Subject: corded robotic pool cleaner, 20,000 a year

We make skimmers, pumps and fittings for private pools. Our dealers now ask for a corded robot that scrubs and vacuums the floor, the walls and the waterline by itself. Please design one for our own lines.

It should treat a pool with 170 m² of floor and wall at least three times over in 2.5 hours, at depths down to 4 m, sealed to IP68. We want 14 m³/h through clean filters of 100 microns or finer, and room for 2 litres of leaves and grit. The water is chlorinated or salted, and the robot dries in full sun. The owner must be able to empty it at the poolside in about a minute, without tools. Dealers should change worn parts with only a cross-head screwdriver.

Ready to run, without its cable, it must fit in 520 x 520 mm and 550 mm of height, and weigh no more than 12 kg dry. People lift it out with water still inside, which we count as a pull of 200 N, and some haul it up by the cable with 100 N. The cable must not twist up during a cycle.

The supply and cable exist already. The supply gives 29 V DC and 180 W in normal work, and trips above 12.5 A. The 18 m cable has three cores of 1.5 mm² (plus, minus, data), and measures 8 mm over its jacket and 13.5 mm over the floating cover at the robot's end.

Factory cost, without supply and cable, should stay under 260 euros.

We have a toolroom, presses for plastics, saws, lathes, a small machining cell and an assembly hall. Our usual suppliers do castings, sheet metal, rubber, foam, extrusions, powder metal, electronics and motors.

---

**What the pool asks for**

Three passes over 170 m² in 150 minutes, with a brush 0.27 m wide, need 170 × 3 / (0.27 × 150) = 12.6 m/min. Turns and climbs cost time, so I aim for 16 m/min.

Three load cases count:
- In the water the robot must hold itself on a wall, so it has to be nearly weightless.
- On dry ground it weighs 10.5 × 9.81 = 103 N, and each side may grip with all of its 51 N.
- It is lifted with 200 N, or hauled by its cable with 100 N.

The cable's loop resistance is 36 m × 0.0175 / 1.5 = 0.42 ohm. At 10.7 A it drops 4.5 V and leaves 24.5 V, so the motors are 24 V types.

**Where the dirt, the motors and the jet go**

| Choice | Taken | Weighed against | Why the other loses |
|---|---|---|---|
| Filters | two wedges, lifted out from above | a bag under the belly | a wet machine of over 10 kg must be turned over to empty it |
| Number of filters | two, one at each end | one | half the area doubles the speed through the mesh, from about 44 to 87 mm/s at 16 m³/h |
| Steering | two tracks, each with its motor | one drive motor | it saves 0.85 kg, but cannot turn on the spot |
| Scrubbing brush drive | gears from the left track pulley | a third gear motor | it adds 0.85 kg, a shaft seal and a motor driver; the cost aim decides |
| Motor housing | one dry box | three sealed motors | three housings to seal and three wet cable entries |

The motor box stands in the middle of a tub, with a filter at each end. The tub is the suction chamber. Water enters two slots of 20 x 120 mm in the floor, passes the filters and leaves through a grille at the top centre. The jet therefore presses the robot down at its middle.

**Holding on to a wall**

The grille leaves about 2,940 mm² open. At 16 m³/h (4.4 kg/s) the jet runs at 1.5 m/s and pushes with 4.4 × 1.5 = 6.6 N. Foam in the rollers, the handle, the tub's flanks and above the motors brings the weight in water to an estimated 2 N or less. Friction of 2 / 6.6 = 0.3 then holds the robot, and each half roller has a sponge ring for grip.

The handle carries two floats high up, which keep the robot upright. Its pivots slide 101 mm along slots in the flanks. Set 12 degrees askew, the handle makes the robot crab along the waterline.

**Torque at each axis**

The pulley has 16 teeth and the end wheels 22, so 80 rpm gives 58 rpm at rollers of 88 mm, or 16 m/min.

| Axis | Needed | Available |
|---|---|---|
| Track | 51 N at 44 mm is 64 N in the track, so 1.6 N m at the pulley | 3 N m rated, 5.7 peak |
| Left track with a twig in the brush | 1.6 + 1.2 = 2.8 N m | the same |
| Scrubbing brush | 0.7 N m, so 0.7 / 0.0105 = 67 N on the teeth | 1.2 N m from the left pulley |
| Pump | 0.21 N m at 2,800 rpm (estimate) | 0.25 N m rated |

The left drive has little left for friction in that dry case; under water the grip is far smaller.

The track is TPU, moulded 1.1% short: 4,500 N × 0.011 = 50 N of tension without a tensioner. When new, its slack side stays taut up to a pull of 100 N. The 64 N need 32 N of tension to remain, so the TPU's relaxation has to be measured. With the 64 N above, the two strands load each pulley with at most about 100 N. A 6802 race in a clear plate carries the pulley's outer end, so the motor shaft does not bear this alone. The same 100 N bends the 8 mm roller axle to about 30 MPa, because the arm stands just outside the track.

The brush gears have 24, 49 and 14 teeth of module 1.5. The brush turns 2.4 times as fast as the rollers.

**Keeping three motors dry**

The box opens downward, and water pressure presses its cover on to the gasket. Only three shafts and the socket pierce it. A wedge behind each gear motor's flange replaces screws through the wall, and the pump motor is screwed to blind bosses. The drive shafts have one twin-lip seal each and the pump shaft two, all rated for 0.5 bar, or 5 m.

**Lifting and hauling**

Each handle leg takes 100 N on a journal of 10.6 mm. The leg's hub takes the pivot's tilt, so at the journal's root that is 100 N × 28.5 mm / 116 mm³ = 25 MPa. The slot liner passes the load to two screws in the tub.

The cable's stop sleeve sits in an anchor whose rim bears under the top frame, so no pull reaches the plug. The plug, 27 mm across, passes the 28 mm outlet. A slip ring in a swivel on the cable lets out the twist.

**Materials and processes at 20,000 a year**

This volume pays for moulds, and moulded snaps and bosses save fasteners and labour.

| Pieces | Material | Process and what it asks |
|---|---|---|
| Shells, aprons, lids, top frame, grille, handle, caps | ASA, for the sun | injection moulding; 3 mm body covers |
| Chassis, duct | ABS, shaded by the covers | injection moulding; four slides for the chassis |
| Motor box, cover, wedges | PP-GF30 | injection moulding; the wedge uses the box's draft |
| Pulleys, guide and end wheels, idler, hubs, arms, pivots, slot liners, brush journal and bearings, cable anchor, clips | acetal, for wet bearings and snaps | injection moulding |
| Impeller, brush pinion | PA6-GF30 | injection moulding |
| Bearing plates; cable swivel | PC; ASA and PBT-GF30 | injection moulding |
| Control board | FR4 | four-layer printed board |
| Roller tubes, cartridges, filter panels | PP; panels moulded over die-cut polyester of 70 microns | injection moulding |
| Tracks | TPU | moulded as endless loops |
| Brush sleeves, gasket, valves, strain relief | EPDM | rubber moulding |
| Axles, hinge rods, idler bush | stainless 316 | sawn stock, no turning |
| Hexagon adapters | stainless | sintered, since 40,000 milled ones would strain the cost aim |
| Brush core | PVC hexagon tube | extruded, sawn, drilled |
| Floats, sponge rings | foam | moulded, or cut from tube |

Bought parts include brushed motors (cheaper than brushless ones with their drivers), seals, stainless races, connectors, the slip ring and screws.

**Leads, assembly and service**

Leads inside the box have service loops, so the cover can lie 80 mm off with its plugs mated. The cable has slack under the top frame, which can be lifted off the plug.

The motor unit is built and closed first. The tub then receives the scrubbing brush, roller axles, end aprons, motor unit, tracks with their wheels, and handle. The side shells are screwed on from inside while the tub is open. The top frame, filters, lids and cable swivel come last.

To empty it, the owner swings the handle aside, opens a lid, lifts the cartridge and unlatches its floor. Roller sleeves open at a dovetailed seam and peel off in place. Four screws hold the scrubbing brush, but its pinion lies above the left track, which must come off or be pulled aside first.

**Check against the brief**

| Target | Verdict |
|---|---|
| 520 x 520 x 550 mm | met: about 460 long, 466 wide over the handle caps, 477 to 486 high as the handle is set |
| 12 kg | met: 10.5 kg |
| Three passes in 2.5 h | 16 × 150 × 0.27 / 170 = 3.8 before turns; to be tested |
| Walls and waterline | to be tested, with the weight in water |
| 14 m³/h | 16 estimated; to be tested |
| 100 microns | met: 70 |
| 2 litres | met: 2.3 in the two wedges |
| 4 m, IP68 | seals rated for 5 m; the closed box is to be tested |
| Chlorine, salt and sun | materials chosen for it. No cover shades the cable swivel, and ABS would turn brittle there, so its cap and housing are ASA; the bare acetal of slot liners and roller arms needs a UV-stabilised grade; seals, plastics, races and sintered adapters to be tested |
| 180 W, 12.5 A | 6 A × 29 V = 174 W expected, just 3% under the limit, to be tested; if it draws more, the pump must be slowed; the limits add up to 4.2 + 2 × 3.2 + 0.1 = 10.7 A |
| 200 N lift, 100 N cable pull | 25 MPa at the pivot, against about 65 at acetal's yield; the notch at its sharp shoulder has to be worked out; the whole path and the crimp are to be tested |
| Untwisted cable | free swivel; its drag is to be tested |
| Emptying in a minute | no tools needed; time to be tested |
| Screwdriver service | not shown for every part: the screws are cross-head and roller sleeves need no tool, but the sponge rings sit behind snapped hubs, whose removal by hand is to be tried, and the pressed-in shaft seals go with the whole motor unit. The scrubbing brush's journal and pinion are pressed into its core, so with the left track aside it is changed whole, bearings included, by its four screws |
| 20,000 a year | moulded and sawn pieces suit it; press hours and assembly time have to be worked out |
| 260 euros | not costed; the geared brush, brushed motors, sintered adapters and sawn axles serve it, but a costed parts list is due before release |

Still open, save the last, which I accept:
- The tub has no gasket under its lids, so a little water passes the filters by. If this leak eats up the 2 m³/h in hand, a gasket must be added.
- A dead jam of the brush at peak torque puts 5.7 / 0.018 = 317 N on the gears, until the controller ends it within a second. At the tooth roots that is about 317 / (9 × 1.5 × 0.4) = 59 MPa, close to yield, so the left motor's 3.2 A limit must come down or the teeth grow wider.
- That peak, 5.7 / 0.0255 = 224 N, also exceeds the 100 N at which the track's slack side goes loose. A limit of 2.5 N m cures this on the right, but the left motor needs 2.8 N m with a twig in the brush, so its track needs a tensioner.
- The motor box has no heat sink; the pump motor relies on its thermal cut-out. Its 23 W or so of heat, on 0.02 m² of can at 10 W/m²K, mean over 100 K of rise, which would probably stop it mid-cycle: a metal path to the water must be added.
- The cable is replaced as a set with its plug.

design.py (build123d, millimetres) builds the pieces and their assembly, and ends with product, the parts list, where each made piece names the folder of its shop programs. Its other words: bodies: what moves as one, the first standing still; joins: how the copies of a body hold; joints: a tree, each at 0 in the pose drawn; after: joints that move first; holds_by: the pair that keeps a setting, or hand, or load; stops: copies that meet at the end of a range; couples: gears, screws, belts and cables; followers: pushed along until they touch; rolls: how it runs on the floor; cables: drawn only; order: each copy with the way it comes from, and how far; show: about six seconds of the product at work; comes_out: pulls right out; along: threaded on before the wire is fixed; in_place: wound, tied or threaded where it sits; limbs: a latch, tab or flap that bends as part of its piece; yearly: how many are made in a year; spec: the ratings, loads, sizes and flows of such a product; turn: leaves its place by turning; drives: what moves each axis. Part 1 of 3:

FILE: design.py
"""Robotic pool cleaner: two tracks, three brushes, an axial pump and two top-loading filter cartridges."""

import functools
import math

from build123d import *

# The robot drives toward -x; -y is its left. Wheels are drawn along z, which is the distance from the robot's mid-plane.

WALL = 3
DRAFT = 1
LEAST_DRAFT = 0.6
SEAM = 0.4  # gap between two covers
LEAD_IN = 0.5
SIDES = (-1, 1)

# Thread-forming screws, 4.2 and 3.5
PILOT, CLEAR, BOSS = 3.3, 4.6, 9
SMALL_PILOT, SMALL_CLEAR, SMALL_BOSS = 2.8, 3.9, 7.6

# Skin, in level rows: height, reach to the front, to the rear, to the side, fullness of the front and rear corners
SKIN = [
    (10, 200, 208, 194, 11, 12.5), (27, 222, 232, 195, 11.7, 13.5), (44, 228, 241, 196, 12, 14.5), (61, 227, 240, 197, 11.8, 13.5),
    (78, 220, 230, 198, 10, 11.4), (93, 209, 217, 198, 7.4, 8.7), (105, 192, 203, 198, 5.7, 7.2), (121, 180, 190, 197, 4.4, 5.9),
    (140, 174, 179, 197, 3.5, 4.8), (160, 172, 172, 196, 3.25, 4.3), (180, 169, 168, 195, 3.2, 4.1), (200, 162, 165, 193, 3.15, 4),
    (218, 149, 161, 187, 3, 3.9), (233, 131, 151, 177, 2.9, 3.7), (245, 109, 134, 160, 2.7, 3.3), (254, 86, 112, 135, 2.55, 3),
    (260, 65, 88, 106, 2.4, 2.7), (263.5, 45, 61, 73, 2.2, 2.3), (265, 26, 34, 38, 2, 2),
]
# The fender stands out of the flank between its ridge and its crease; heights at even steps from nose to tail
FENDER_OUT, FENDER_STEP = 12, 40
FENDER_RIDGE = (40, 62, 81, 94, 105, 115, 122, 125, 119, 105, 86, 64)
FENDER_CREASE = (-14, 0, 18, 31, 41, 48, 53, 54, 46, 28, 5, -16)
SHOULDER_HEIGHT, CREASE_HEIGHT = 31, 26
BELT_LINE = [(-250, 148), (-190, 149), (-166, 150), (-147, 153), (-128, 158), (-104, 166), (-80, 177), (-58, 188), (-25, 197), (30, 201), (69, 200), (106, 196), (150, 194.5), (260, 194)]
SKIRT_LINE = [(-250, 30), (-212, 24), (-202, 20), (-190, 21), (-176, 17), (-160, 18), (-142, 23), (150, 23), (164, 20), (176, 22), (192, 21), (206, 17), (260, 24)]
WHEEL_ARCH = [(0, -4), (100, -5.5), (132, -6.5), (141, -3.5), (149, 2), (164, 5), (178, 2), (184, -5)]  # across, and round the roller
WHEEL_ARCH_LEAN, WHEEL_ARCH_FOOT = 19, {-1: [(186.7, -16), (189, -90)], 1: [(191, -19), (200, -38), (206, -90)]}  # nose and tail end behind their rollers, which meet a wall first
SKIRT_SLOTS, SKIRT_SLOT_Z, SKIRT_SLOT = (-111, -37, 37, 111), 26.5, (15, 3.4)

# The two ends, by the sign of x
LID_HALF, APRON_TAPER = 105, 8
LID_FOOT = {-1: (169, 152), 1: (163, 196.5)}
ROD_D, ROD_HALF, ROD_AT = 5, 113, {-1: (163, 143.5), 1: (156, 188)}
ROD_RECESS, LID_SWING, LID_PLAY = 8.3, 82, 0.2
LID_EASE = 0.5  # beyond the tub's rim the seam is wider, for there the lid's edge swings outward
ROD_CRADLE, EAR_MOUTH, EAR_SLIT = (101.4, 104.3), 4.4, (9, 1.6, 10)  # the slit's length, width and lean
LID_LEAN = {-1: 35, 1: 22}  # the way a lid leaves its seat
LID_FOCUS = {-1: (80, 95), 1: (85, 152)}  # the seam round a lid points here
LID_EDGE = {
    -1: [(175, 104.5, 130), (168, 105, 152), (166, 106.5, 166), (163, 111, 179), (156, 124, 187), (143, 144, 193), (123, 161, 201), (98, 172, 209), (72, 177, 219), (55, 177, 225), (44, 172, 233), (39, 160, 243), (39, 135, 251), (38, 100, 259), (35, 68, 262), (33, 50, 264)],
    1: [(168, 104.5, 175), (163, 105, 196), (161, 107, 209), (156, 115, 219), (144, 137, 224), (127, 156, 226), (103, 167, 230), (78, 170, 233), (58, 169, 237), (47, 161, 243), (44, 142, 251), (43, 115, 258), (41, 85, 262), (37, 47, 264)],
}
LID_BAY = (60, 261)  # radius and height of the bay round the grille
SCOOP = {-1: (34, 77, 217.5), 1: (39, 84, 227)}  # finger scoop: from, to, floor
SHELF_Y, SHELF_SCREW = 148, {-1: (75.5, 161.5), 1: (77, 161.5)}
SCOOP_BACK = 143  # under the lid
CATCH_X, CATCH_LENGTH, CATCH_BARB, CATCH_BEND = {-1: 51, 1: 57}, {-1: 22, 1: 18.5}, 0.7, 4
GRILLE_R, GRILLE_OPEN_R, GRILLE_SEAT, GRILLE_TOP, GRILLE_SPOKES = 45, 36, 258.5, 263.4, 12
GRILLE_SCREW_X, GRILLE_EAR = 53, 252
OUTLET, OUTLET_D, OUTLET_Z, OUTLET_PAD = (0, -66), 28, (259.4, 265), 37  # where the cable leaves; its plug passes the hole
ANCHOR_SCREW_X, ANCHOR_Z = 25, (246.5, 250)

# Handle slot: an arched mouth in front of a straight guide
SLOT_CENTRE, SLOT_TILT, SLOT_TRAVEL, SLOT_SAG, SLOT_R = (4, 199), 5.5, 101, 4.6, 14.5
SLOT_BACK, SLOT_FACE, SLOT_BOW = 171, 194, 480
GUIDE_RISE = 2.1
LINER_SCREWS = [(-35, -20.5), (35, -20.5)]
PIVOT_D, PIVOT_HEAD, JOURNAL_D, JOURNAL, HUB_D = 19, (46, 26, 4), 10.6, (201, 217.6), 26
STOP_R, STOP_HALF, STOP_CORE = 9.1, 32, (6.3, 2.2)  # the key that ends the handle's swing, and the hole that cores it
HANDLE_SWING, HANDLE_SKEW, NUB_ROOT = 70, 12, -12
SKEW_DETENT = (SLOT_BACK - 2) * math.sin(math.radians(HANDLE_SKEW))
DETENTS = (-SLOT_TRAVEL / 2, -SKEW_DETENT, 0, SKEW_DETENT, SLOT_TRAVEL / 2)

# Handle, upright at the front of its slots
HANDLE_SIDE = [(-44, 179), (-55, 183), (-61, 196), (-65, 220), (-72, 255), (-82, 305), (-89, 355), (-92, 400), (-90, 427), (-79, 446), (-57, 461), (-31, 474), (-20, 476.5), (-14, 470), (-8, 453), (-6, 436), (-12, 420), (-20, 403), (-24, 380), (-26, 330), (-27.3, 260), (-28.3, 215), (-29.7, 196), (-34.5, 183)]
HANDLE_RIM = [(170, 220), (196, 223), (240, 227), (290, 228.5), (350, 226.5), (395, 222.5), (425, 217), (450, 208), (484, 193)]  # height, half width
HANDLE_ARCH = {  # the opening at each x: half width at four heights, then points round the corner to the middle
    -102: [(229, 160), (227.3, 240), (224.5, 310), (218, 362), (202, 388), (160, 400), (80, 409), (0, 412)],
    -86: [(220, 160), (218.3, 240), (215.5, 310), (209, 358), (191, 381), (155, 391), (78, 400), (0, 403)],
    -66: [(212.3, 160), (210.6, 240), (208, 310), (202, 354), (186, 376), (150, 388), (76, 398), (0, 401)],
    -46: [(212.3, 160), (210.6, 240), (208.3, 310), (203.5, 355), (189, 378), (150, 393), (76, 409), (0, 413)],
    -26: [(220, 160), (218.3, 240), (216.3, 310), (212.5, 360), (197, 390), (152, 410), (76, 429), (0, 434)],
    0: [(235, 160), (233.3, 240), (230.5, 315), (226, 375), (206, 417), (158, 442), (78, 457), (0, 461)],
}
NOTCH = [(-102, 80, 409), (-88, 70, 423), (-72, 66, 430), (-50, 66, 431), (4, 68, 431)]  # x, half width, floor
GRIP_BACK, GRIP_GROOVES, GROOVE_HALF = -62, (-86, -80, -74, -68), 69
CAP_SCREW, CAP_CROWN, DRAIN_NOTCH = (-66, 207, 340), 4.5, (7, 219)
HANDLE_FLOAT = [(-89.5, 403), (-74, 398.5), (-62, 401), (-44, 412.5), (-9, 448), (-14, 462.5), (-20, 476), (-63, 454.5), (-76, 445.5), (-84, 434.5), (-88.5, 421)]
HANDLE_FLOAT_Y, HANDLE_FLOAT_HALF = 136, 58.5

# Tracks and their wheels
TOOTH_PITCH, LUG_PITCH = 10, 23.4
TRACK = (162, 182)
BELT, TOOTH_HEIGHT, LUG_HEIGHT = 3, 2.7, 7.5
STRETCH = 1.3  # the track is this much short at each wheel, 1.1% in all; it has its running shape, not a plain ring's
AXLE_X, AXLE_Z, AXLE_D, AXLE_HALF = 185, 44, 8, 191.5
WHEEL_TEETH, PULLEY_TEETH, TRACK_TEETH = 22, 16, 104
PULLEY_Z, GUIDE_X, GUIDE_Z, GUIDE_R = 130, 68, 117, 25
PULLEY_COLLAR, PULLEY_FLANGE = 24, 28  # diameter in the tub's wall, and radius
GUIDE_BEARING, PULLEY_BEARING = (20, 32, 7), (15, 24, 5)  # 6804 and 6802
GUIDE_SEAT, PULLEY_SEAT = 167.5, 184.5
OUTBOARD = 184  # inner face of the roller arms and the bearing plates
ARM_R, SKID, WHEEL_CUP = 28, (22, 32), 38.5
ARM_POSTS, POST_D = (103, 127), 9.6
HEXAGON, ADAPTER = 17, (143.8, 175.8)

# Rollers
BRUSH_R, SLEEVE_R, FIN_ROWS, FIN = 44, 27.5, 14, 1.3
HUB_FLANGE, TUBE, RING = (4, 7), (7, 152), (96, 124)
TUBE_R, TUBE_WALL, KEY = 23.8, 2.4, 5
BARB, BARB_AT, BARB_WIDTH = 0.5, 7.5, 18  # hub and wheel snap into grooves so far inside the tube
TAB_PITCH, TAB_WIDTH, TAB_SLANT = 12, 9, 50
SLEEVE_GRIP, ROLLER_FLOAT, ROLLER_FLOAT_SPAN = 0.45, (42.6, 12), (21.2, 139.8)
SEAM_ROW, DOVETAIL, DOVETAIL_PITCH, SLIT = 3, (2.2, 2.4), 22, 1  # half the height, and the overhang

# Middle brush and its gears
MODULE, DRIVER_TEETH, GEAR_TEETH, PINION_TEETH, GEAR_SHIFT = 1.5, 24, 49, 14, 0.3
GEAR_FACE, PINION_FACE, BACKLASH = (158.6, 167.6), (158.8, 169), 0.28
WHEEL_BUSH, WHEEL_BUSH_END = (10, 12), 174.3
BRUSH_PIN, BRUSH_PIN_HOLE, BRUSH_PIN_AT = (3, 14), 2.9, 128
MIDDLE_R, MIDDLE_HALF, CORE_FLATS, CORE_BORE, BRUSH_JOURNAL = 28, 135, 15, 10, 12
MIDDLE_BLADES, CAP_SCREW_X, CAP_Y, CAP_WIDTH = 5, 22, 143.4, 16

# Chassis
TUB_X, TUB_Y, TUB_R, TUB_FLOOR, TUB_WALL, TUB_DRAFT = 138, 158, 25, 22, 4, 0.52
CHANNEL = (35, 59)  # half width and roof of the middle brush's channel
INTAKE_AT, INTAKE, DRAIN_AT, DRAIN_R, DRAIN_STEM = (96, 52), (20, 120), (92, -85), 34, 5
RAIL, RAIL_TABS = (36.5, 119, 189), (40.5, 111)  # from, to, out to; its tabs enter the skirt's slots
FLOAT_X, FLOAT_Z, FLOAT = 72, 46.4, (42, 38, 24)
RIM_GAP = 0.15  # under the lids, which the suction draws down; what leaks here passes the filters by
END_RIBS, END_RIB = {-1: (104, 160, 180, 198), 1: (108, 160, 200, 216)}, (18, 128, 70)  # heights; depth, half length at the root and at the tip
SHELL_SCREWS, SHELL_TOWERS, TOWER = [(-100, 150), (100, 160)], [(-108, 100), (108, 100)], 22
APRON_SCREW_Y, APRON_SCREW_Z = 70, {-1: 116, 1: 132}

# Motor unit
BOX_X, BOX_Y, BOX_Z, BOX_WALL = 36, 134.5, (76, 178), 3.4
BOX_FLANGE, COVER = (51, 151), 3.5
BOX_FEET = [(x * 46, y * 146) for x in SIDES for y in SIDES]
COVER_SCREWS = [*[(x * 46.5, y) for x in SIDES for y in (-120, -60, 0, 60, 120)], *[(x * 35.5, y * 145.5) for x in SIDES for y in SIDES]]
GASKET, GROOVE, GASKET_LINE = (2.8, 3.2), (4.2, 2.6), (39.6, 138.1, 9)
MOTOR_FACE, MOTOR_FEET, MOTOR_BOSS, MOTOR_LENGTH, DRIVE_SHAFT = 133, [(24, -24), (13, 24)], 18, 98, 10
MOTOR_FLANGE, GEARBOX_R, WEDGE_RIB = (60, 7), 28.5, (119, 122.8)  # width and depth behind the feet
PUMP_FACE, PUMP_D, PUMP_LENGTH, PUMP_FLANGE, PUMP_HOLES, PUMP_SHAFT = 197, 63, 92, 5, 52, 8
SEAL_D, SEAL_W, SEAL_SEAT = 22, 7, 3  # radial shaft seals 10 x 22 x 7 and 8 x 22 x 7
IMPELLER_Z, IMPELLER_R, BLADES, BLADE_ANGLE = (222, 240), 34, 4, 18
DUCT_MOUTH, DUCT_POST_Y, DUCT_POST_Z = 218, 46, 222
BOARD, BOARD_AT, BOARD_HOLES = (62, 130, 1.6), (0, 45, 84), (53, 121)
PANEL_NUT_D, PANEL_NUT_PITCH, PANEL_NUT_AF, PANEL_NUT_T = 20, 1.5, 24, 3
TERMINALS = {"supply": (24, 88), "left": (-24, 62), "right": (-24, 86), "pump": (24, 60)}  # beside the right gear motor, where their plugs have room
PLUG_HEIGHT = 17.5
TOP_FLOAT, TOP_FLOAT_Y, FLOAT_PEG_X, FLOAT_PEG = (122, 52, 66), 112, 20, (5, 28)
DESICCANT, DESICCANT_Y, SOCKET_AT, SOCKET_THREAD = (44, 70, 14), -78, (0, 69), 20

# Filter cartridges
TRAY_Z, TRAY_WALL = 44.5, 2.5
WEDGE_FOOT, WEDGE_TOP, WEDGE_HEIGHT, WEDGE_LENGTH, WEDGE_WALL = 52, 20, 150, 250, 2.2
PANEL, PANEL_BAR, MESH, MESH_Z = (240, 148, 4), 9, 0.5, 1.2
CLIP_Y, CLIP_WIDTH, PANEL_BARBS = (-96, -42, 42, 96), 14, (-42, 0, 42)
LIFT_TAB, FINGER_HOLE, PANEL_RIB, HOLD_DOWN_Y, HOLD_DOWN_GAP = (3.2, 64, 20), (48, 13), (2.4, 6), 27, 1
EAR_WIDTH, EAR_END, COLLAR = {-1: 24, 1: 32}, 137.5, 6  # the wide ear is at the inlet's end
LATCH_WIDTH, LATCH_Y, LATCH_Z, LATCH_HEIGHT, LATCH_BEND = 14, 128.2, 16, 32, 7
FLAP, FLAP_ROOT, FLAP_STUDS = 1.5, -14, [(-19, y) for y in (-45, 0, 45)]

# Cable
CABLE_D, SPLICE_D, LEAD_D = 13.5, 11.5, 8
CABLE_RUN = [(-28, 20, 307), (-30, 108, 276), (-34, 157, 254), (-62, 191, 222), (-115, 198, 184), (-160, 208, 158), (-236, 225, 131)]  # the last stretch is the splice
RELIEF_STEM, RELIEF_BEND, RELIEF_R, RELIEF_SLOTS, RELIEF_HEADING = 4, 60, 38, 5, 122
RELIEF_FLANGE, CABLE_CLAMP = 35, (13, 10)
SWIVEL_AT, SWIVEL_WAY = (-299, 245, 126), (-0.78, 0.61, -0.13)
SWIVEL_R, SWIVEL_MOUTH, SWIVEL_WALL_Z, SWIVEL_SHAFT = 16.5, 13, 118, 12
CAPSULE_FLANGE, ROTOR_D, ROTOR_END = (26, 3), 9, 97
POT_R, CAP_POT, SPINDLE_POT = 9.4, (7.5, 34), (115, 91)  # floor and mouth of the two potted cups


# ---------------------------------------------------------------- shapes that many pieces share


def tan(degrees):
    return math.tan(math.radians(degrees))


def polar(r, degrees):
    return r * math.cos(math.radians(degrees)), r * math.sin(math.radians(degrees))


def outline(points, r=0):
    """A polygon on XY that faces up, its corners rounded by r."""
    area = sum(a[0] * b[1] - a[1] * b[0] for a, b in zip(points, [*points[1:], points[0]]))
    face = Face(Wire.make_polygon(points if area > 0 else points[::-1]))
    return face.fillet_2d(r, face.vertices()) if r else face


def oblong(x0, x1, y0, y1, r=0):
    return outline([(x0, y0), (x1, y0), (x1, y1), (x0, y1)], r)


def centred(width, height, r=0):
    return oblong(-width / 2, width / 2, -height / 2, height / 2, r)


def hexagon(flats):
    return outline([polar(flats / math.sqrt(3), 60 * k) for k in range(6)])


def sector(r, half):
    """A slice of a circle, half degrees to each side of +y."""
    corners = [polar(r, 90 + k * half) for k in (-1, 0, 1)]
    return Face(Wire([Edge.make_line((0, 0), corners[0]), Edge.make_three_point_arc(*corners), Edge.make_line(corners[2], (0, 0))]))


def keyhole(r, length, flare=DRAFT):
    """A half circle over the origin, whose sides run down by length and flare out."""
    a, b = polar(r, flare), polar(r, 180 - flare)
    feet = [(s * (a[0] + (length + a[1]) * tan(flare)), -length) for s in SIDES]
    return Face(Wire([Edge.make_three_point_arc(a, (0, r), b), *Wire.make_polygon([b, *feet, a], close=False).edges()]))


def drafted(plane, face, height, draft=DRAFT):
    """The face raised from the plane, narrowing as it rises."""
    return plane.location * (Solid.extrude_taper(face, (0, 0, height), draft) if draft else Solid.extrude(face, (0, 0, height)))


def level(z, way=1):
    """A level plane with the product's x; with way = -1 it looks down, and its y is reversed."""
    return Plane((0, 0, z), (1, 0, 0), (0, 0, way))


def post(root, way, length, tip, draft=DRAFT):
    """A round boss or core pin, tip across at its free end."""
    plane = Plane(root, z_dir=way)
    return Solid.make_cone(tip / 2 + length * tan(draft), tip / 2, length, plane) if draft else Solid.make_cylinder(tip / 2, length, plane)


def turned(*points):
    """Points (radius, z) revolved about Z."""
    return Solid.revolve(Plane.XZ.location * outline(points), 360, Axis.Z)


def pilot(mouth, way, depth, d=PILOT):
    """The hole for a thread-forming screw, with its lead-in."""
    r = d / 2
    return Plane(mouth, z_dir=way).location * turned((0, -0.2), (r + 0.7, -0.2), (r, LEAD_IN), (r - depth * tan(0.5) * (depth > 10), depth), (0, depth))


def brick(x0, x1, y0, y1, z0, z1):
    return Solid.make_box(abs(x1 - x0), abs(y1 - y0), abs(z1 - z0), Plane((min(x0, x1), min(y0, y1), min(z0, z1))))


def both(*shapes):
    """Features of the left side, and their mirror images on the right."""
    return [*shapes, *(s.mirror(Plane.XZ) for s in shapes)]


def eased(values, t):
    """A smooth curve through evenly spaced values, t steps from the first."""
    k = min(max(int(t), 0), len(values) - 2)
    u, b, c = t - k, values[k], values[k + 1]
    a, d = values[k - 1] if k else 2 * b - c, values[k + 2] if k + 2 < len(values) else 2 * c - b
    return b + u * (c - a + u * (2 * a - 5 * b + 4 * c - d + u * (3 * (b - c) + d - a))) / 2


def ramp(t):
    t = min(max(t, 0), 1)
    return t**3 * (10 - 15 * t + 6 * t * t)


def inset(points, distance):
    """The points of a closed, clockwise curve, moved inward."""
    ways = [(Vector(b) - Vector(p)).normalized() + (Vector(p) - Vector(a)).normalized() for a, p, b in zip([points[-1], *points], points, [*points[1:], points[0]])]
    return [(p[0] + distance * w.Y / w.length, p[1] - distance * w.X / w.length) for p, w in zip(points, ways)]


# ---------------------------------------------------------------- the skin, and the covers that are cut from it


def skin_point(row, angle, swell=FENDER_OUT):
    """The skin at a row of SKIN (which may lie between two), angle degrees round from the rear."""
    z, front, rear, side, full_front, full_rear = (eased(column, row) for column in zip(*SKIN))
    c, s = polar(1, angle)
    n = 2 + ((full_front if c < 0 else full_rear) - 2) * (1 + 0.55 * (c * c - s * s))  # flatter across the ends than along the flanks
    k = (abs(c) ** n + abs(s) ** n) ** (-1 / n)
    x = (front if c < 0 else rear) * k * c
    station = x / FENDER_STEP + (len(FENDER_RIDGE) - 1) / 2
    fender = ramp((eased(FENDER_RIDGE, station) - z) / SHOULDER_HEIGHT + 0.77) * ramp((z - eased(FENDER_CREASE, station) + 3) / CREASE_HEIGHT)
    return Vector(x, (side + swell * fender * (k * s) ** 4) * k * s, z)


def skin_loft(rows, angles, wall, closed):
    """A solid through rings of the skin, wall inside it; a room runs 1 past an open end."""
    rings = []
    for row in rows:
        points = [skin_point(row, a) for a in angles]
        if wall:
            out = [(skin_point(row, a + 0.2, 4) - skin_point(row, a - 0.2, 4)).cross(skin_point(row + 0.1, a, 4) - skin_point(row - 0.1, a, 4)).normalized() for a in angles]
            z = points[0].Z + {rows[0]: -1, rows[-1]: -wall if closed else 1}.get(row, 0)
            points = [p - n * wall for p, n in zip(points, out)]
            points = [Vector(p.X, p.Y, z) for p in points] if row in (rows[0], rows[-1]) else points
        curve = Edge.make_spline(points, periodic=closed, parameters=list(range(len(points) + closed)))
        rings.append(Wire([curve] if closed else [curve, Edge.make_line(points[-1], points[0])]))
    return Solid.make_loft(rings)


@functools.cache
def dome(wall=0):
    """The body from just below the rollers' tops to its own top."""
    return skin_loft([k / 2 for k in range(8, 2 * len(SKIN) - 1)], [90 + 5 * k for k in range(72)], wall, True)


@functools.cache
def flank(wall=0):
    """The left side of the body with its fender, to above the belt line."""
    return skin_loft([k / 4 for k in range(48)], [196.5 + 1.5 * k for k in range(-4 * bool(wall), 99 + 4 * bool(wall))], wall, False)


def below_belt(lift=0):
    """All that lies under the belt line on the left; the seam rises outward by the draft."""
    line = Edge.make_spline([Vector(x, 0, z + lift) for x, z in BELT_LINE])
    a, b = line @ 0, line @ 1
    face = Face(Wire([line, *Wire.make_polygon([b, (b.X, 0, -40), (a.X, 0, -40), a], close=False).edges()]))
    return Solid.extrude(face, (0, -260, 260 * tan(DRAFT)))


def between_seams(end, gap=0):
    """The wedge between the two side shells, in which an apron lies."""
    half = lambda x: LID_HALF + gap - (x - LID_FOOT[end][0]) * tan(APRON_TAPER)
    return drafted(level(-30), outline([(end * x, s * half(x)) for x, s in ((120, -1), (270, -1), (270, 1), (120, 1))]), 300, 0)


def roller_window(end):
    """The opening over a roller and its tracks."""
    up = Vector(end * math.sin(math.radians(WHEEL_ARCH_LEAN)), 0, math.cos(math.radians(WHEEL_ARCH_LEAN)))
    plane = Plane(Vector(end * AXLE_X, 0, AXLE_Z) - up * 60, (0, end, 0), up)
    arch = WHEEL_ARCH + WHEEL_ARCH_FOOT[end]
    points = [(s * y, t) for s, half in ((-1, arch[:0:-1]), (1, arch)) for y, t in half]
    middle = Edge.make_spline([Vector(p) for p in points[1:-1]])
    legs = Wire.make_polygon([points[-2], points[-1], points[0], points[1]], close=False)
    return plane.location * Solid.extrude(Face(Wire([middle, *legs.edges()])), (0, 0, 130))


def slot_frame(side):
    """Where a slot liner lies: x along the slot, y up, z outward."""
    return Plane((SLOT_CENTRE[0], 0, SLOT_CENTRE[1]), Vector(1, 0, tan(SLOT_TILT)) * -side, (0, side, 0)).location


def slot_mouth(r):
    arc = Edge.make_three_point_arc((SLOT_TRAVEL / 2, 0), (0, SLOT_SAG), (-SLOT_TRAVEL / 2, 0))
    with BuildSketch() as mouth:
        SlotArc(arc, 2 * r)
    face = mouth.face()
    return face if face.normal_at().Z > 0 else -face


def slot_opening():
    return slot_frame(-1) * drafted(level(SLOT_BACK + 4), slot_mouth(SLOT_R + 0.55), 40, 0)


def slot_notch():
    """The top frame's share of that opening, which lets it down over the liner."""
    ends = [(slot_frame(-1) * Pos(s * SLOT_TRAVEL / 2, 0)).position for s in SIDES]
    wall = Plane.XZ.offset(SLOT_BACK + 4)
    between = outline([(ends[0].X, 150), (ends[1].X, 150), *((p.X, p.Z) for p in ends[::-1])])
    return [slot_opening(), drafted(wall, between, 40, 0), *(drafted(wall, Pos(p.X, p.Z) * keyhole(SLOT_R + 0.6, 30), 40, 0) for p in ends)]


@functools.cache
def side_shell_form():
    """The left shell's outer body, and its room, which runs out through every edge."""
    skirt = Edge.make_spline([Vector(p) for p in SKIRT_LINE[:7]]), Edge.make_line(SKIRT_LINE[6], SKIRT_LINE[7]), Edge.make_spline([Vector(p) for p in SKIRT_LINE[7:]])
    ground = Wire.make_polygon([SKIRT_LINE[-1], (SKIRT_LINE[-1][0], -30), (SKIRT_LINE[0][0], -30), SKIRT_LINE[0]], close=False)
    under = Plane.XZ.location * Solid.extrude(Face(Wire([*skirt, *ground.edges()])), (0, 0, 250))
    over = brick(-249, 259, -250, -1, 100, 250).cut(below_belt(-SEAM / 2))
    windows = [drafted(Plane.XZ.offset(180), oblong(x - SKIRT_SLOT[0] / 2, x + SKIRT_SLOT[0] / 2, SKIRT_SLOT_Z - SKIRT_SLOT[1] / 2, SKIRT_SLOT_Z + SKIRT_SLOT[1] / 2), 35, 0) for x in SKIRT_SLOTS]
    seats = [(x, -TUB_Y, z) for x, z in SHELL_SCREWS] + [(x, -TUB_Y - TOWER, z) for x, z in SHELL_TOWERS]
    bosses = [post((x, -212, z), (0, 1, 0), 212 + y, BOSS - 1, LEAST_DRAFT).cut(pilot((x, y, z), (0, -1, 0), 213 + y)) for x, y, z in seats]
    sockets = [post((end * x, -165, z), (0, 1, 0), 165 - LID_HALF - 1.8, ROD_D + 3.4, LEAST_DRAFT).cut(post((end * x, -100, z), (0, -1, 0), 70, ROD_D - 2.2, LEAST_DRAFT)) for end, (x, z) in ROD_AT.items()]
    windows += [pilot((end * x, -LID_HALF - 1.8, z), (0, -1, 0), ROD_HALF - LID_HALF - 1.5, ROD_D + 0.25) for end, (x, z) in ROD_AT.items()]
    windows += [post((end * x, -LID_HALF, z), (0, -1, 0), 1.7, ROD_D + 1.7) for end, (x, z) in ROD_AT.items()]
    room = flank(WALL).cut(*bosses, *sockets)
    return flank(), [*(between_seams(end, SEAM / 2) for end in SIDES), *(roller_window(end) for end in SIDES), under, over, slot_opening(), *windows, room]


def make_left_shell():
    outer, hollows = side_shell_form()
    with BuildPart() as shell:
        add(outer)
        for hollow in hollows:
            add(hollow, mode=Mode.SUBTRACT)
    return shell.part


def make_right_shell():
    with BuildPart() as shell:
        add(mirror(make_left_shell(), Plane.XZ, mode=Mode.PRIVATE))
    return shell.part


@functools.cache
def apron_form(end):
    """An apron's outer body with the recess and the two cradles for the hinge rod, and its room."""
    x, z = ROD_AT[end]
    inward = Plane((end * 200, 0, z), (0, -end, 0), (-end, 0, 0))
    top = LID_FOOT[end][1] - z
    back = Plane((end * (x - ROD_RECESS - 1), 0, z), (0, end, 0), (end, 0, 0))
    notch = drafted(Plane.XZ.offset(90), Pos(end * x, z) * Rot(Z=90 * end) * keyhole(ROD_D / 2 + 0.15, 8, 3), 30, 0)
    cradle = drafted(back, Pos(-end * sum(ROD_CRADLE) / 2, 0) * centred(ROD_CRADLE[1] - ROD_CRADLE[0], 24), ROD_RECESS + 3.5).cut(notch)
    recess = drafted(inward, oblong(-130, 130, -ROD_RECESS - 0.7, 60), 200 - x + ROD_RECESS).cut(*both(cradle))
    backing = drafted(inward, oblong(-135, 135, -ROD_RECESS - 3.6, 70), 200 - x + ROD_RECESS + 2.6)
    above = drafted(inward.offset(-50), oblong(-150, 150, top - 3.6, 160), 150, DRAFT)
    seats = [(end * (TUB_X + TOWER), s * APRON_SCREW_Y, APRON_SCREW_Z[end]) for s in SIDES]
    bosses = [post((end * 205, y, h), (-end, 0, 0), 205 - abs(a), BOSS - 1, LEAST_DRAFT).cut(pilot((a, y, h), (end, 0, 0), 46)) for a, y, h in seats]
    outer = dome().intersect(between_seams(end, -SEAM / 2)).solid().cut(roller_window(end)).cut(recess).cut(above)
    return outer, [dome(WALL).cut(backing, *bosses)]


def make_apron(end):
    outer, hollows = apron_form(end)
    with BuildPart() as apron:
        add(outer)
        add(hollows, mode=Mode.SUBTRACT)
    return apron.part


def make_front_apron():
    return make_apron(-1)


def make_rear_apron():
    return make_apron(1)


def lid_way(end):
    return Vector(end * math.sin(math.radians(LID_LEAN[end])), 0, math.cos(math.radians(LID_LEAN[end])))


@functools.cache
def lid_opening(end, ease=0):
    """A cone through a lid's edge: the lid sits in the top frame like a plug."""
    focus, way = Vector(end * LID_FOCUS[end][0], 0, LID_FOCUS[end][1]), lid_way(end)

    def ring(reach):
        seen = lambda x, y, z: focus + (p := Vector(end * x, y, z) - focus) * (reach / p.dot(way))
        left, right = ([seen(x, s * y, z + ease * (x > TUB_X)) for x, y, z in LID_EDGE[end]] for s in SIDES)
        ear = math.degrees(math.atan2(LID_EDGE[end][-1][1], LID_EDGE[end][-1][0]))
        bay = [left[-1], *(seen(*polar(LID_BAY[0], ear * k / 3), LID_BAY[1] + abs(k)) for k in range(-2, 3)), right[-1]]
        return Wire([Edge.make_spline(left), Edge.make_spline(bay), Edge.make_spline(right[::-1]), Edge.make_line(right[0], left[0])])

    return Solid.make_loft([ring(50), ring(230)], ruled=True)


def catch_groove(end):
    """Where the edge of the left shelf lies in a catch; its lower side is a ramp, which a pull of 15 to 30 N on the lid opens."""
    top, under, y = SCOOP[end][2] + 0.8, SCOOP[end][2] - WALL, 0.2 - SHELF_Y
    section = outline([(y, top), (y, under), (y - 1.1, under - 0.75), (-250, under - 0.75), (-250, top)])
    return drafted(Plane.YZ.offset(end * (CATCH_X[end] + 1.5) - 9.5), section, 19, 0)


def lid_catches(end):
    """Two sprung tabs, whose barbs snap under the top frame's shelves"""
    at, y = Vector(end * CATCH_X[end], 0, SCOOP[end][2] - WALL), SHELF_Y + CATCH_BARB
    blade = [(y - 1.9, -7), (y - 1.2, -7), (y, -1.4), (y + 0.42, 45), (y - 2.38, 45)]
    ring = lambda dx: Wire.make_polygon([at + Vector(dx * (1 + h / 250), -b, 0) + lid_way(end) * h for b, h in blade])
    return both(Solid.make_loft([ring(-6), ring(6)], ruled=True).cut(catch_groove(end)))


def ear_plane(end):
    return Plane((end * ROD_AT[end][0], -LID_HALF + 4.5, ROD_AT[end][1]), lid_way(end), (0, 1, 0))


def ear_seat(end):
    """The rod's seat in an ear, and the slit above it that lets the jaws spring."""
    slit = Rot(Z=end * (EAR_SLIT[2] - LID_LEAN[end])) * oblong(0, EAR_SLIT[0], -EAR_SLIT[1] / 2, EAR_SLIT[1] / 2)
    return (Face(Wire.make_circle(ROD_D / 2 + 0.02)) + slit).face()


def lid_ears(end):
    """Two slit ears, which snap on to the hinge rod."""
    plane, r, length = ear_plane(end), ROD_RECESS - 1.3, 24
    with BuildSketch() as ear:
        add(keyhole(r, length).rotate(Axis.Z, 90))
        add(ear_seat(end), mode=Mode.SUBTRACT)
        jaw = [(0, EAR_MOUTH / 2), (-3, EAR_MOUTH / 2 + 0.1), (-r - 1, EAR_MOUTH)]
        add(outline([*jaw, *((a, -b) for a, b in jaw[::-1])]), mode=Mode.SUBTRACT)
    root = Plane(plane.origin + lid_way(end) * (length + 1) + Vector(Y=1.5), (0, 1, 0), -lid_way(end))
    return both(drafted(plane.offset(-1), ear.face(), 5, 0).intersect(drafted(root, centred(3.5, 4 * r), length + r + 2, LEAST_DRAFT)).solid())


def hold_downs(end):
    """Two ribs that let the cartridge rise by less than its collar is deep"""
    tip = Vector(end * INTAKE_AT[0], -HOLD_DOWN_Y, TRAY_Z + TRAY_WALL + WEDGE_HEIGHT + LIFT_TAB[2] + HOLD_DOWN_GAP)

    def ring(h):
        half, spans = 0.9 + h * tan(LEAST_DRAFT), (-5 - h * tan(15), 5 + h * tan(DRAFT))
        return Wire.make_polygon([tip + lid_way(end) * h + Vector(end * spans[k], s * half, 0) for k, s in ((0, -1), (1, -1), (1, 1), (0, 1))])

    return both(Solid.make_loft([ring(0), ring(65)], ruled=True))


@functools.cache
def lid_form(end):
    """The part of the dome that is a lid, and its room."""
    ears, catches = lid_ears(end), lid_catches(end)
    under = brick(0, end * 250, -150, 150, 60, LID_FOOT[end][1] + SEAM / 2).cut(*ears)
    return lid_opening(end, LID_EASE).translate(lid_way(end) * LID_PLAY).fuse(*ears, *catches), [dome(WALL).cut(*ears, *catches, *hold_downs(end)), under]


def make_lid(end):
    plug, hollows = lid_form(end)
    with BuildPart() as lid:
        add(dome())
        add(plug, mode=Mode.INTERSECT)
        for hollow in hollows:
            add(hollow, mode=Mode.SUBTRACT)
    return lid.part


def make_front_lid():
    return make_lid(-1)


def make_rear_lid():
    return make_lid(1)


def scoop(end, grown=0):
    """The left finger scoop at a lid's corner; it runs on under the lid, where it is walled off from the pump's suction."""
    x0, x1, floor = SCOOP[end]
    face = oblong(*sorted((end * (x0 - grown - 1), end * (x1 + grown + 1))), SCOOP_BACK - grown, 230)
    for x, r in ((x0 - grown - 1, 13), (x1 + grown + 1, 3)):
        face = face.fillet_2d(r + grown, [face.vertices().sort_by_distance((end * x, SCOOP_BACK - grown, 0))[0]])
    return drafted(level(floor + 45, -1), face, 45 + grown, 1.3)


def shelf(end):
    x0, x1, floor = SCOOP[end]
    corners = [(x0 - 2, SHELF_Y + 6), (x1 + 4, SHELF_Y + 6), (x1 + 4, 165), (x1 - 12, 169), (x1 - 12, 200), (x0 - 2, 200)]
    return drafted(level(floor - WALL), outline([(end * x, -y) for x, y in corners]), WALL)


@functools.cache
def top_frame_form():
    """The top frame's outer body with the lids' openings, and its room."""
    shelves = both(*(shelf(end) for end in SIDES))
    cups = both(*(scoop(end, WALL) for end in SIDES))
    walls = {end: both(scoop(end, WALL).intersect(dome(WALL + RIM_GAP)).solid().cut(brick(-200, 200, 1 - TUB_Y, -250, 0, 300))) for end in SIDES}
    slots = both(*(brick(end * (CATCH_X[end] - 8.5), end * (CATCH_X[end] + 10), -SHELF_Y, 3.4 - SHELF_Y, floor - WALL - 1, floor + 1) for end, (_, _, floor) in SCOOP.items()))
    screws = [post((end * x, s * y, SCOOP[end][2] + 1), (0, 0, -1), WALL + 2, CLEAR, 0) for end, (x, y) in SHELF_SCREW.items() for s in SIDES]
    grille = post((0, 0, 275), (0, 0, -1), 275 - GRILLE_SEAT + 1, 2 * GRILLE_R)
    outlet = post((*OUTLET, 275), (0, 0, -1), 20, OUTLET_D, 0)
    outer = dome().fuse(post((*OUTLET, OUTLET_Z[1] - 3.5), (0, 0, 1), 3.5, OUTLET_PAD, 10)).cut(*(lid_opening(end).cut(*walls[end]).cut(*shelves) for end in SIDES))
    outer = outer.cut(*both(*(scoop(end) for end in SIDES))).cut(grille, outlet, *screws, *slots)
    seat = post((0, 0, 270), (0, 0, -1), 270 - GRILLE_SEAT, 2 * GRILLE_R + 7)
    pad = post((*OUTLET, 270), (0, 0, -1), 270 - OUTLET_Z[0], OUTLET_PAD)
    feet = [foot for s in SIDES for foot in ((s * GRILLE_SCREW_X, 0, GRILLE_EAR), (OUTLET[0] + s * ANCHOR_SCREW_X, OUTLET[1], ANCHOR_Z[1]))]
    bosses = [post((x, y, 270), (0, 0, -1), 270 - z, SMALL_BOSS).cut(pilot((x, y, z), (0, 0, 1), 260.2 - z, SMALL_PILOT)) for x, y, z in feet]
    return outer, [dome(WALL).cut(*cups).cut(seat.fuse(pad, *bosses)), *both(below_belt(SEAM / 2), *slot_notch())]


def make_top_frame():
    outer, hollows = top_frame_form()
    with BuildPart() as frame:
        add(outer)
        for hollow in hollows:
            add(hollow, mode=Mode.SUBTRACT)
    return frame.part


def make_hinge_rod():
    with BuildPart() as rod:
        Cylinder(ROD_D / 2, 2 * ROD_HALF)
    return rod.part


# ---------------------------------------------------------------- handle


def side_ring(y, margin=0):
    """The handle's outline seen from the side, at y."""
    return Wire([Edge.make_spline([Vector(x, y, z) for x, z in inset(HANDLE_SIDE, margin)], periodic=True, parameters=SIDE_STEPS)])


SIDE_STEPS = [sum(math.dist(a, b) for a, b in zip(HANDLE_SIDE[:k], [*HANDLE_SIDE[1:], HANDLE_SIDE[0]])) for k in range(len(HANDLE_SIDE) + 1)]


def within_rim(grown=0):
    """What lies between the outer faces of the two legs."""
    left, right = ([Vector(-140, s * (y + grown), z) for z, y in HANDLE_RIM] for s in SIDES)
    top, foot = ([Vector(-140, p.Y, z) for p in (left[k], right[k])] for k, z in ((-1, 520), (0, 140)))
    ends = Wire.make_polygon([left[-1], *top, right[-1]], close=False), Wire.make_polygon([right[0], *foot[::-1], left[0]], close=False)
    return Solid.extrude(Face(Wire([Edge.make_spline(left), *ends[0].edges(), Edge.make_spline(right[::-1]), *ends[1].edges()])), (180, 0, 0))


@functools.cache
def handle_arch(grown=0):
    """The opening between the legs; its roof climbs toward the rear."""
    rings = []
    for x, half in HANDLE_ARCH.items():
        points = [(-y, z) for y, z in half] + half[-2::-1]
        steep = 1.3 if x > -50 else 1.05
        moved = [(y + (a - y) * 1.03, z + (b - z) * steep) for (y, z), (a, b) in zip(points, inset(points, -grown))]
        moved[0], moved[-1] = (points[0][0] - grown, 160 - grown), (points[-1][0] + grown, 160 - grown)
        curve = Edge.make_spline([Vector(x, y, z) for y, z in moved], parameters=ARCH_STEPS)
        rings.append(Wire([curve, Edge.make_line(curve @ 1, curve @ 0)]))
    return Solid.make_loft(rings)


ARCH_STEPS = [-410, -330, -260, -212, -184, -150, -76, 0, 76, 150, 184, 212, 260, 330, 410]


def grip_notch(grown=0):
    """The notch over the grip, and the gap behind it."""
    rings = []
    for x, half, floor in NOTCH:
        face = outline([(-half - grown, floor - grown), (half + grown, floor - grown), (half + grown + 7, 510), (-half - grown - 7, 510)])
        face = face.fillet_2d(13 + grown, face.vertices().sort_by(Axis.Y)[:2])
        rings.append(Plane.YZ.offset(x).location * face.outer_wire())
    behind = drafted(level(500, -1), oblong(GRIP_BACK - 2 - grown, 30, -66.5 - grown, 66.5 + grown, 8 + grown), 110, 1.5)
    return Solid.make_loft(rings), behind


def pivot_at():
    """The handle's pivot in x and z, at the front of the guide."""
    place = (slot_frame(-1) * Pos(-SLOT_TRAVEL / 2, GUIDE_RISE)).position
    return place.X, place.Z


def hub_plane(y):
    """Across the left pivot at y: x along the slot, y up, z outward."""
    x, z = pivot_at()
    return Plane((x, -y, z), (1, 0, tan(SLOT_TILT)), (0, -1, 0))


def hub_hollows():
    """In the left leg's hub: the pivot's bore with the room in which its key swings, and a core under the bore."""
    mouth, length, r = hub_plane(JOURNAL[0] + 0.3), JOURNAL[1] - JOURNAL[0] - 0.6, JOURNAL_D / 2 + 0.15
    swing = (sector(STOP_R + 0.1, HANDLE_SWING + STOP_HALF + 0.6) + Face(Wire.make_circle(r))).face()
    core = (Rot(Z=180) * sector(r + 4.1, 50) - Face(Wire.make_circle(r + 2.4))).face()
    return [drafted(mouth, swing, length + 1, -LEAST_DRAFT), drafted(mouth.offset(WALL), core, length, -LEAST_DRAFT)]


def drain_notch():
    """At the left leg's foot."""
    width, floor = DRAIN_NOTCH
    return drafted(Plane.XZ.offset(floor), Pos(HANDLE_SIDE[0]) * centred(width, 8), 8, -5)


def cap_screw_holes():
    """The recess in the left leg for the head of the cap's screw, which runs out forward, and the hole for its shank."""
    x, y, z = CAP_SCREW
    return drafted(Plane.XZ.offset(y - 9), Pos(x, z) * Rot(Z=-90) * keyhole(4.6, 8), 9, 0), post((x, 1 - y, z), (0, -1, 0), WALL + 2, CLEAR, 0)


@functools.cache
def handle_form():
    """The handle's outer prism, the notch and grooves in its head, and the room of the left leg and float."""
    x, z = pivot_at()
    grooves = [drafted(level(470, -1), oblong(g - 2, g + 2, -GROOVE_HALF - 0.7, GROOVE_HALF + 0.7), 75, LEAST_DRAFT).cut(handle_arch(WALL)) for g in GRIP_GROOVES]
    room = Solid.make_loft([side_ring(-236, 2.3), side_ring(-60, 4.2)], ruled=True).cut(handle_arch(WALL)).cut(*grip_notch(WALL))
    room = room.cut(brick(-100, GRIP_BACK, -GROOVE_HALF - 3.2, 0, 380, 480)).solids().sort_by(SortBy.VOLUME)[-1]
    hub = post((x, -200, z), (0, -1, 0), JOURNAL[1] - 200.3, HUB_D - 3)
    web = drafted(Plane.XZ.offset(200), oblong(x - HUB_D, x - 8, z - 9, z + 2), JOURNAL[1] - 200.3)  # ties the hub to the leg's front wall
    pad = post((CAP_SCREW[0], -200, CAP_SCREW[2]), (0, -1, 0), CAP_SCREW[1] + WALL - 200, 13)
    return Solid.extrude(Face(side_ring(-240)), (0, 480, 0)), [*grip_notch(), *grooves], room.cut(hub, web, pad)


def make_handle():
    """Each leg's hub is 16 long, and takes the pivot's tilt when the robot is carried: 10 MPa under 200 N."""
    prism, from_above, room = handle_form()
    x, z = pivot_at()
    with BuildPart() as handle:
        add(prism)
        add(within_rim(), mode=Mode.INTERSECT)
        add(handle_arch(), mode=Mode.SUBTRACT)
        add(both(post((x, 1 - JOURNAL[1], z), (0, 1, 0), JOURNAL[1] - JOURNAL[0] - 1.3, HUB_D)))
        for cut in [*from_above, *both(room), *both(*hub_hollows(), *cap_screw_holes(), drain_notch())]:
            add(cut, mode=Mode.SUBTRACT)
    return handle.part


def cap_crown(sunk=0):
    """All inside the crowned face of the left cap."""
    rings = []
    for z, y in HANDLE_RIM:
        near = sorted(HANDLE_SIDE, key=lambda p: abs(p[1] - min(max(z, 196), 455)))
        front, back = (next(x for x, _ in near if (x < -45) == is_front) for is_front in (True, False))
        middle, rise = (front + back) / 2, CAP_CROWN * min((z - 160) / 60, (490 - z) / 50, 1)
        sag = rise * (60 / ((back - front) / 2)) ** 1.6
        arc = Edge.make_three_point_arc((middle - 60, sunk - y - rise + sag, z), (middle, sunk - y - rise, z), (middle + 60, sunk - y - rise + sag, z))
        rings.append(Wire([arc, *Wire.make_polygon([arc @ 1, (middle + 60, -150, z), (middle - 60, -150, z), arc @ 0], close=False).edges()]))
    return Solid.make_loft(rings)


@functools.cache
def cap_form():
    """The left cap's outer body, and its room."""
    outer = cap_crown().intersect(Solid.make_loft([side_ring(-240, 3.3), side_ring(-180, 2.75)], ruled=True)).solid()
    x, y, z = CAP_SCREW[0], CAP_SCREW[1] + WALL, CAP_SCREW[2]
    boss = post((x, -240, z), (0, 1, 0), 240 - y, BOSS - 1, LEAST_DRAFT).cut(pilot((x, -y, z), (0, -1, 0), 20))
    room = cap_crown(2.4).intersect(Solid.make_loft([side_ring(-241, 5.4), side_ring(-179, 4.3)], ruled=True)).solid().cut(boss)
    return outer, [within_rim(-3.5).cut(boss), room]


def make_left_cap():
    outer, hollows = cap_form()
    with BuildPart() as cap:
        add(outer)
        for hollow in hollows:
            add(hollow, mode=Mode.SUBTRACT)
    return cap.part


def make_right_cap():
    with BuildPart() as cap:
        add(mirror(make_left_cap(), Plane.XZ, mode=Mode.PRIVATE))
    return cap.part


def make_handle_float():
    """Foam that fills the head of the handle on one side"""
    with BuildPart() as foam:
        with BuildSketch():
            add(outline(HANDLE_FLOAT, 5))
        extrude(amount=HANDLE_FLOAT_HALF, both=True, taper=LEAST_DRAFT)
    return foam.part


def make_slot_liner():
    """The pale surround of a handle slot."""
    rails = [GUIDE_RISE + s * (PIVOT_HEAD[1] / 2 + 1.55) for s in SIDES]
    reach = SLOT_TRAVEL / 2 + SLOT_R - 1.5
    with BuildPart() as liner:
        add(drafted(level(SLOT_BACK + WALL), slot_mouth(SLOT_R + 0.3), 24))
        add(Solid.make_loft([(Pos(Z=z) * slot_mouth(r)).outer_wire() for z, r in ((SLOT_BACK + WALL, SLOT_R - 2.3), (SLOT_BACK + 28, SLOT_R - 1.85))], ruled=True), mode=Mode.SUBTRACT)
        with Locations((0, 0, SLOT_FACE - SLOT_BOW)):
            Cylinder(SLOT_BOW, 80, rotation=(90, 0, 90), mode=Mode.INTERSECT)
        with BuildSketch(Plane.XY.offset(SLOT_BACK)):
            add(oblong(-reach - 3, reach + 3, rails[0] - 3.5, rails[1] + 1.7, 3))
            add(slot_mouth(SLOT_R + 0.6))
            with Locations(*LINER_SCREWS):
                Circle(8.5)
            with Locations((0, GUIDE_RISE)):
                SlotCenterToCenter(SLOT_TRAVEL, PIVOT_D + 0.4, mode=Mode.SUBTRACT)
            with Locations(*LINER_SCREWS):
                Circle(CLEAR / 2, mode=Mode.SUBTRACT)
        extrude(amount=WALL)
        for y in rails:
            add(drafted(level(SLOT_BACK, -1), oblong(-reach + 2, reach - 2, -y - 1.3, -y + 1.3), SLOT_BACK - TUB_Y, LEAST_DRAFT))
        for x in DETENTS:
            add(post((x, rails[0] + 2.5, TUB_Y - 1), (0, 0, 1), SLOT_BACK - TUB_Y + 1, 4.4, LEAST_DRAFT), mode=Mode.SUBTRACT)
    return liner.part

def make_pivot():
    """A crowned slider with a sprung nub, the grey pin, and a journal whose key limits the handle's swing; the two keys bear 80 N at the handle's top."""
    width, height, thick = PIVOT_HEAD
    crown, r, j = SLOT_BACK - 0.3, PIVOT_D / 2, JOURNAL_D / 2
    back = crown - thick
    with BuildPart() as pivot:
        with BuildSketch(Plane.XY.offset(back)):
            RectangleRounded(width, height, 5)
            add(oblong(NUB_ROOT, NUB_ROOT + 14.5, -height / 2 + 2, -height / 2 + 3.4), mode=Mode.SUBTRACT)
            add(oblong(NUB_ROOT + 14.5, NUB_ROOT + 16, -height / 2, -height / 2 + 3.4), mode=Mode.SUBTRACT)
            add((Pos(0, -height / 2 + 1.1) * Face(Wire.make_circle(2)) & oblong(-3, 3, -height, -height / 2 + 1)).face())
        extrude(amount=thick)
        Cylinder(crown, 2 * height, rotation=(90, 0, 0), mode=Mode.INTERSECT)
        add(turned((0, back + 1), (r, back + 1), (r - 0.3, JOURNAL[0]), (j + 0.1, JOURNAL[0]), (j - 0.05, JOURNAL[1] - LEAD_IN), (j - LEAD_IN, JOURNAL[1]), (0, JOURNAL[1])))
        add(drafted(level(JOURNAL[0]), sector(STOP_R, STOP_HALF), JOURNAL[1] - JOURNAL[0], LEAST_DRAFT))
        add(post((0, 0, back - 0.1), (0, 0, 1), JOURNAL[0] - back - 3, PIVOT_D - 7.2, LEAST_DRAFT), mode=Mode.SUBTRACT)
        add([pilot((0, 0, JOURNAL[1]), (0, 0, -1), 17.6), post((0, STOP_CORE[0], JOURNAL[1]), (0, 0, -1), 17, STOP_CORE[1], LEAST_DRAFT)], mode=Mode.SUBTRACT)
    return pivot.part


# ---------------------------------------------------------------- outlet


def make_grille():
    foot, r = GRILLE_SEAT - 2.5, GRILLE_OPEN_R
    top = GRILLE_TOP - 1.2
    with BuildPart() as grille:
        add(turned((r - 0.2, foot), (r + 2, foot), (r + 2.1, top - 2.2), (GRILLE_R - 2.7, GRILLE_TOP - 2.4), (GRILLE_R - 2.6, foot), (GRILLE_R + 3.5, foot), (GRILLE_R + 3.5, GRILLE_SEAT), (GRILLE_R - 0.2, GRILLE_SEAT), (GRILLE_R - 0.35, GRILLE_TOP), (r, top)))
        for ring in (r / 3 + 1, 2 * r / 3 + 1):
            add(turned((ring - 0.9, foot), (ring + 0.9, foot), (ring + 0.75, top), (ring - 0.75, top)))
        spoke = drafted(level(foot), oblong(2, r + 1, -0.9, 0.9), top - foot, 1.4)
        with PolarLocations(0, GRILLE_SPOKES):
            add(spoke)
        with BuildSketch(Plane.XY.offset(GRILLE_EAR)):  # two ears under the top frame's bosses
            with GridLocations(2 * GRILLE_SCREW_X, 0, 2, 1):
                Rectangle(12, 9.6)
                Circle(SMALL_CLEAR / 2, mode=Mode.SUBTRACT)
        extrude(amount=-2.5)
        with PolarLocations(0, 2):
            add(Solid.make_loft([(Pos(Z=z) * oblong(GRILLE_R + 0.8 + k, GRILLE_R + 3.2 + k, k - 5.2, 5.2 - k)).outer_wire() for z, k in ((GRILLE_EAR - 2.5, 0.2), (foot, 0))], ruled=True))
        add(turned((2, foot), (4.2, foot), (4, top), (0, top), (0, top - 2), (1.9, top - 2)))
    return grille.part


def make_duct():
    """The bell mouth and throat round the impeller. Its ears' sockets sit on two posts of the motor box, which centre it."""
    r, seat, ear, socket = IMPELLER_R + 1, GRILLE_SEAT - 2.5, DUCT_POST_Z, SMALL_BOSS / 2
    with BuildPart() as duct:
        add(turned((r + 1.6, DUCT_MOUTH), (r + 2.5, DUCT_MOUTH), (r + 2.7, ear), (r + 2.7, ear + 2.5), (r + 2.3, seat), (r - 0.3, seat), (r, DUCT_MOUTH + 6), (r + 0.5, DUCT_MOUTH + 2.5)))
        with BuildSketch(Plane.XY.offset(ear)):
            SlotCenterToCenter(2 * DUCT_POST_Y, 14, rotation=90)
            Circle(r + 1.5, mode=Mode.SUBTRACT)
            with GridLocations(0, 2 * DUCT_POST_Y, 1, 2):
                Circle(SMALL_CLEAR / 2, mode=Mode.SUBTRACT)
        extrude(amount=2.5)
        with GridLocations(0, 2 * DUCT_POST_Y, 1, 2):
            add(turned((socket + 0.08, ear), (socket + 0.14, ear - 2.5), (socket + 0.7, ear - 3), (socket + 2, ear - 3), (socket + 2.1, ear)))
    return duct.part


def relief_plane(degrees):
    """Square to the strain relief's centre line, so far round its bend."""
    c, s = polar(1, degrees)
    return Plane((RELIEF_R * (1 - c), 0, RELIEF_STEM + RELIEF_R * s), (c, 0, -s), (s, 0, c))


def make_strain_relief():
    """It belongs to the cable, and is pushed into the top frame after the plug has passed. Its z = 0 is the frame's upper face; it bends toward +x."""
    neck, bore = OUTLET_Z[0] - OUTLET_Z[1], CABLE_D / 2
    hole, flange = OUTLET_D / 2, RELIEF_FLANGE / 2
    with BuildPart() as relief:
        add(turned((bore, 2.5), (hole - 4, 1.5), (hole - 2.9, -1), (hole - 2.6, neck - 3), (hole - 0.5, neck - 3), (hole + 1.2, neck - 0.6), (hole + 1.2, neck), (hole, neck), (hole, 0), (flange, 0), (flange, 1.5), (12.5, 3), (12.5, RELIEF_STEM), (bore, RELIEF_STEM)))
        steps = [RELIEF_BEND * k / 4 for k in range(5)]
        add(Solid.make_loft([Wire.make_circle(12.5 - 2.3 * a / RELIEF_BEND, relief_plane(a)) for a in steps]))
        add(relief_plane(RELIEF_BEND).location * turned((0, 0), (10.2, 0), (10, 8), (9, 9), (0, 9)))
        add(Solid.revolve(Face(Wire.make_circle(bore, relief_plane(0))), RELIEF_BEND, Axis((RELIEF_R, 0, RELIEF_STEM), (0, 1, 0))), mode=Mode.SUBTRACT)
        add(relief_plane(RELIEF_BEND).location * post((0, 0, 0), (0, 0, 1), 10, CABLE_D, 0), mode=Mode.SUBTRACT)
        for k in range(RELIEF_SLOTS):  # slots from alternate sides let it flex
            ring = turned((bore + 1.4, -1.1), (16, -1.6), (16, 1.6), (bore + 1.4, 1.1))
            bridge = brick(-2.5, 2.5, -20, 20, -3, 3) if k % 2 else brick(-20, 20, -2.5, 2.5, -3, 3)
            add(relief_plane(RELIEF_BEND * (k + 0.2) / (RELIEF_SLOTS - 0.6)).location * Compound(ring.cut(bridge).solids()), mode=Mode.SUBTRACT)
    return relief.part


def make_cable_clamp():
    """Bought: a stop sleeve, crimped on the lead."""
    across_flats, length = CABLE_CLAMP
    with BuildPart() as clamp:
        with BuildSketch():
            RegularPolygon(across_flats / 2, 6, major_radius=False)
            fillet(vertices(), 2)
            Circle(LEAD_D / 2, mode=Mode.SUBTRACT)
        extrude(amount=length)
    return clamp.part


def make_cable_anchor():
    """A slotted cup, slid over the lead and set on its stop sleeve, whose hexagon it holds. Its rim bears under the top frame, so that no pull reaches the plug."""
    (z0, z1), r = ANCHOR_Z, OUTLET_PAD / 2
    with BuildPart() as anchor:
        with BuildSketch(Plane.XY.offset(z0)):
            Circle(r)
            SlotCenterToCenter(2 * ANCHOR_SCREW_X, 12)
        extrude(amount=z1 - z0, taper=DRAFT)
        add(turned((r - 2.8, z1), (r - 0.1, z1), (r - 0.3, OUTLET_Z[0]), (r - 2.6, OUTLET_Z[0])))
        add(drafted(level(z0, -1), hexagon(CABLE_CLAMP[0] + 5), 3, 0))
        add(drafted(level(z0, -1), hexagon(CABLE_CLAMP[0] + 0.2), 3, 0), mode=Mode.SUBTRACT)
        add(drafted(level(z0 - 3), Rot(Z=180) * keyhole(LEAD_D / 2 + 0.1, r + 1, 4), OUTLET_Z[0] - z0 + 3, -DRAFT), mode=Mode.SUBTRACT)
        with GridLocations(2 * ANCHOR_SCREW_X, 0, 2, 1):
            add(post((0, 0, z1), (0, 0, -1), z1 - z0, SMALL_CLEAR), mode=Mode.SUBTRACT)
    return anchor.part


# ---------------------------------------------------------------- tracks and wheels


def pitch_radius(teeth):
    return teeth * TOOTH_PITCH / (2 * math.pi)


MIDDLE_Z = MIDDLE_R
BRUSH_WHEEL_Z = MIDDLE_Z + MODULE * (GEAR_TEETH + PINION_TEETH) / 2
GUIDE_PITCH_R = GUIDE_R + LUG_HEIGHT + BELT / 2
# The track's pitch line runs anticlockwise round these; a negative radius is a wheel on its back. The lugs of its lower run stand on the floor.
TRACK_WHEELS = [
    (AXLE_X - STRETCH, AXLE_Z, pitch_radius(WHEEL_TEETH)), (GUIDE_X, GUIDE_Z, STRETCH - GUIDE_PITCH_R), (0, PULLEY_Z, pitch_radius(PULLEY_TEETH) - STRETCH),
    (-GUIDE_X, GUIDE_Z, STRETCH - GUIDE_PITCH_R), (STRETCH - AXLE_X, AXLE_Z, pitch_radius(WHEEL_TEETH)),
]


@functools.cache
def track_runs():
    """From the foot of the front wheel on: each straight or arc as (length before it, start, heading, length, radius)."""
    runs, before, heading = [], 0, 0
    for (x0, z0, r0), (x1, z1, r1) in zip([TRACK_WHEELS[-1], *TRACK_WHEELS], [*TRACK_WHEELS, TRACK_WHEELS[0]]):
        span = math.hypot(x1 - x0, z1 - z0)
        leaves = math.atan2(z1 - z0, x1 - x0) - math.asin((r1 - r0) / span)
        on_wheel = lambda h: Vector(x0 + r0 * math.sin(h), z0 - r0 * math.cos(h))
        if runs:
            wrap = abs(r0) * (math.copysign(1, r0) * (leaves - heading) % (2 * math.pi))
            runs.append((before, on_wheel(heading), heading, wrap, r0))
            before += wrap
        straight = math.sqrt(span**2 - (r1 - r0) ** 2)
        runs.append((before, on_wheel(leaves), leaves, straight, 0))
        before, heading = before + straight, leaves
    return runs[:-1], runs[-1][0]


def on_track(s, out=0):
    """The point s along the pitch line and out from it, and the heading there in degrees."""
    before, start, heading, _, r = [run for run in track_runs()[0] if run[0] <= s + 1e-9][-1]
    now = heading + (s - before) / r if r else heading
    right = lambda h: Vector(math.sin(h), -math.cos(h))
    point = start + ((right(now) - right(heading)) * r if r else Vector(math.cos(now), math.sin(now)) * (s - before))
    return point + right(now) * out, math.degrees(now)


def tooth_step():
    return track_runs()[1] / TRACK_TEETH
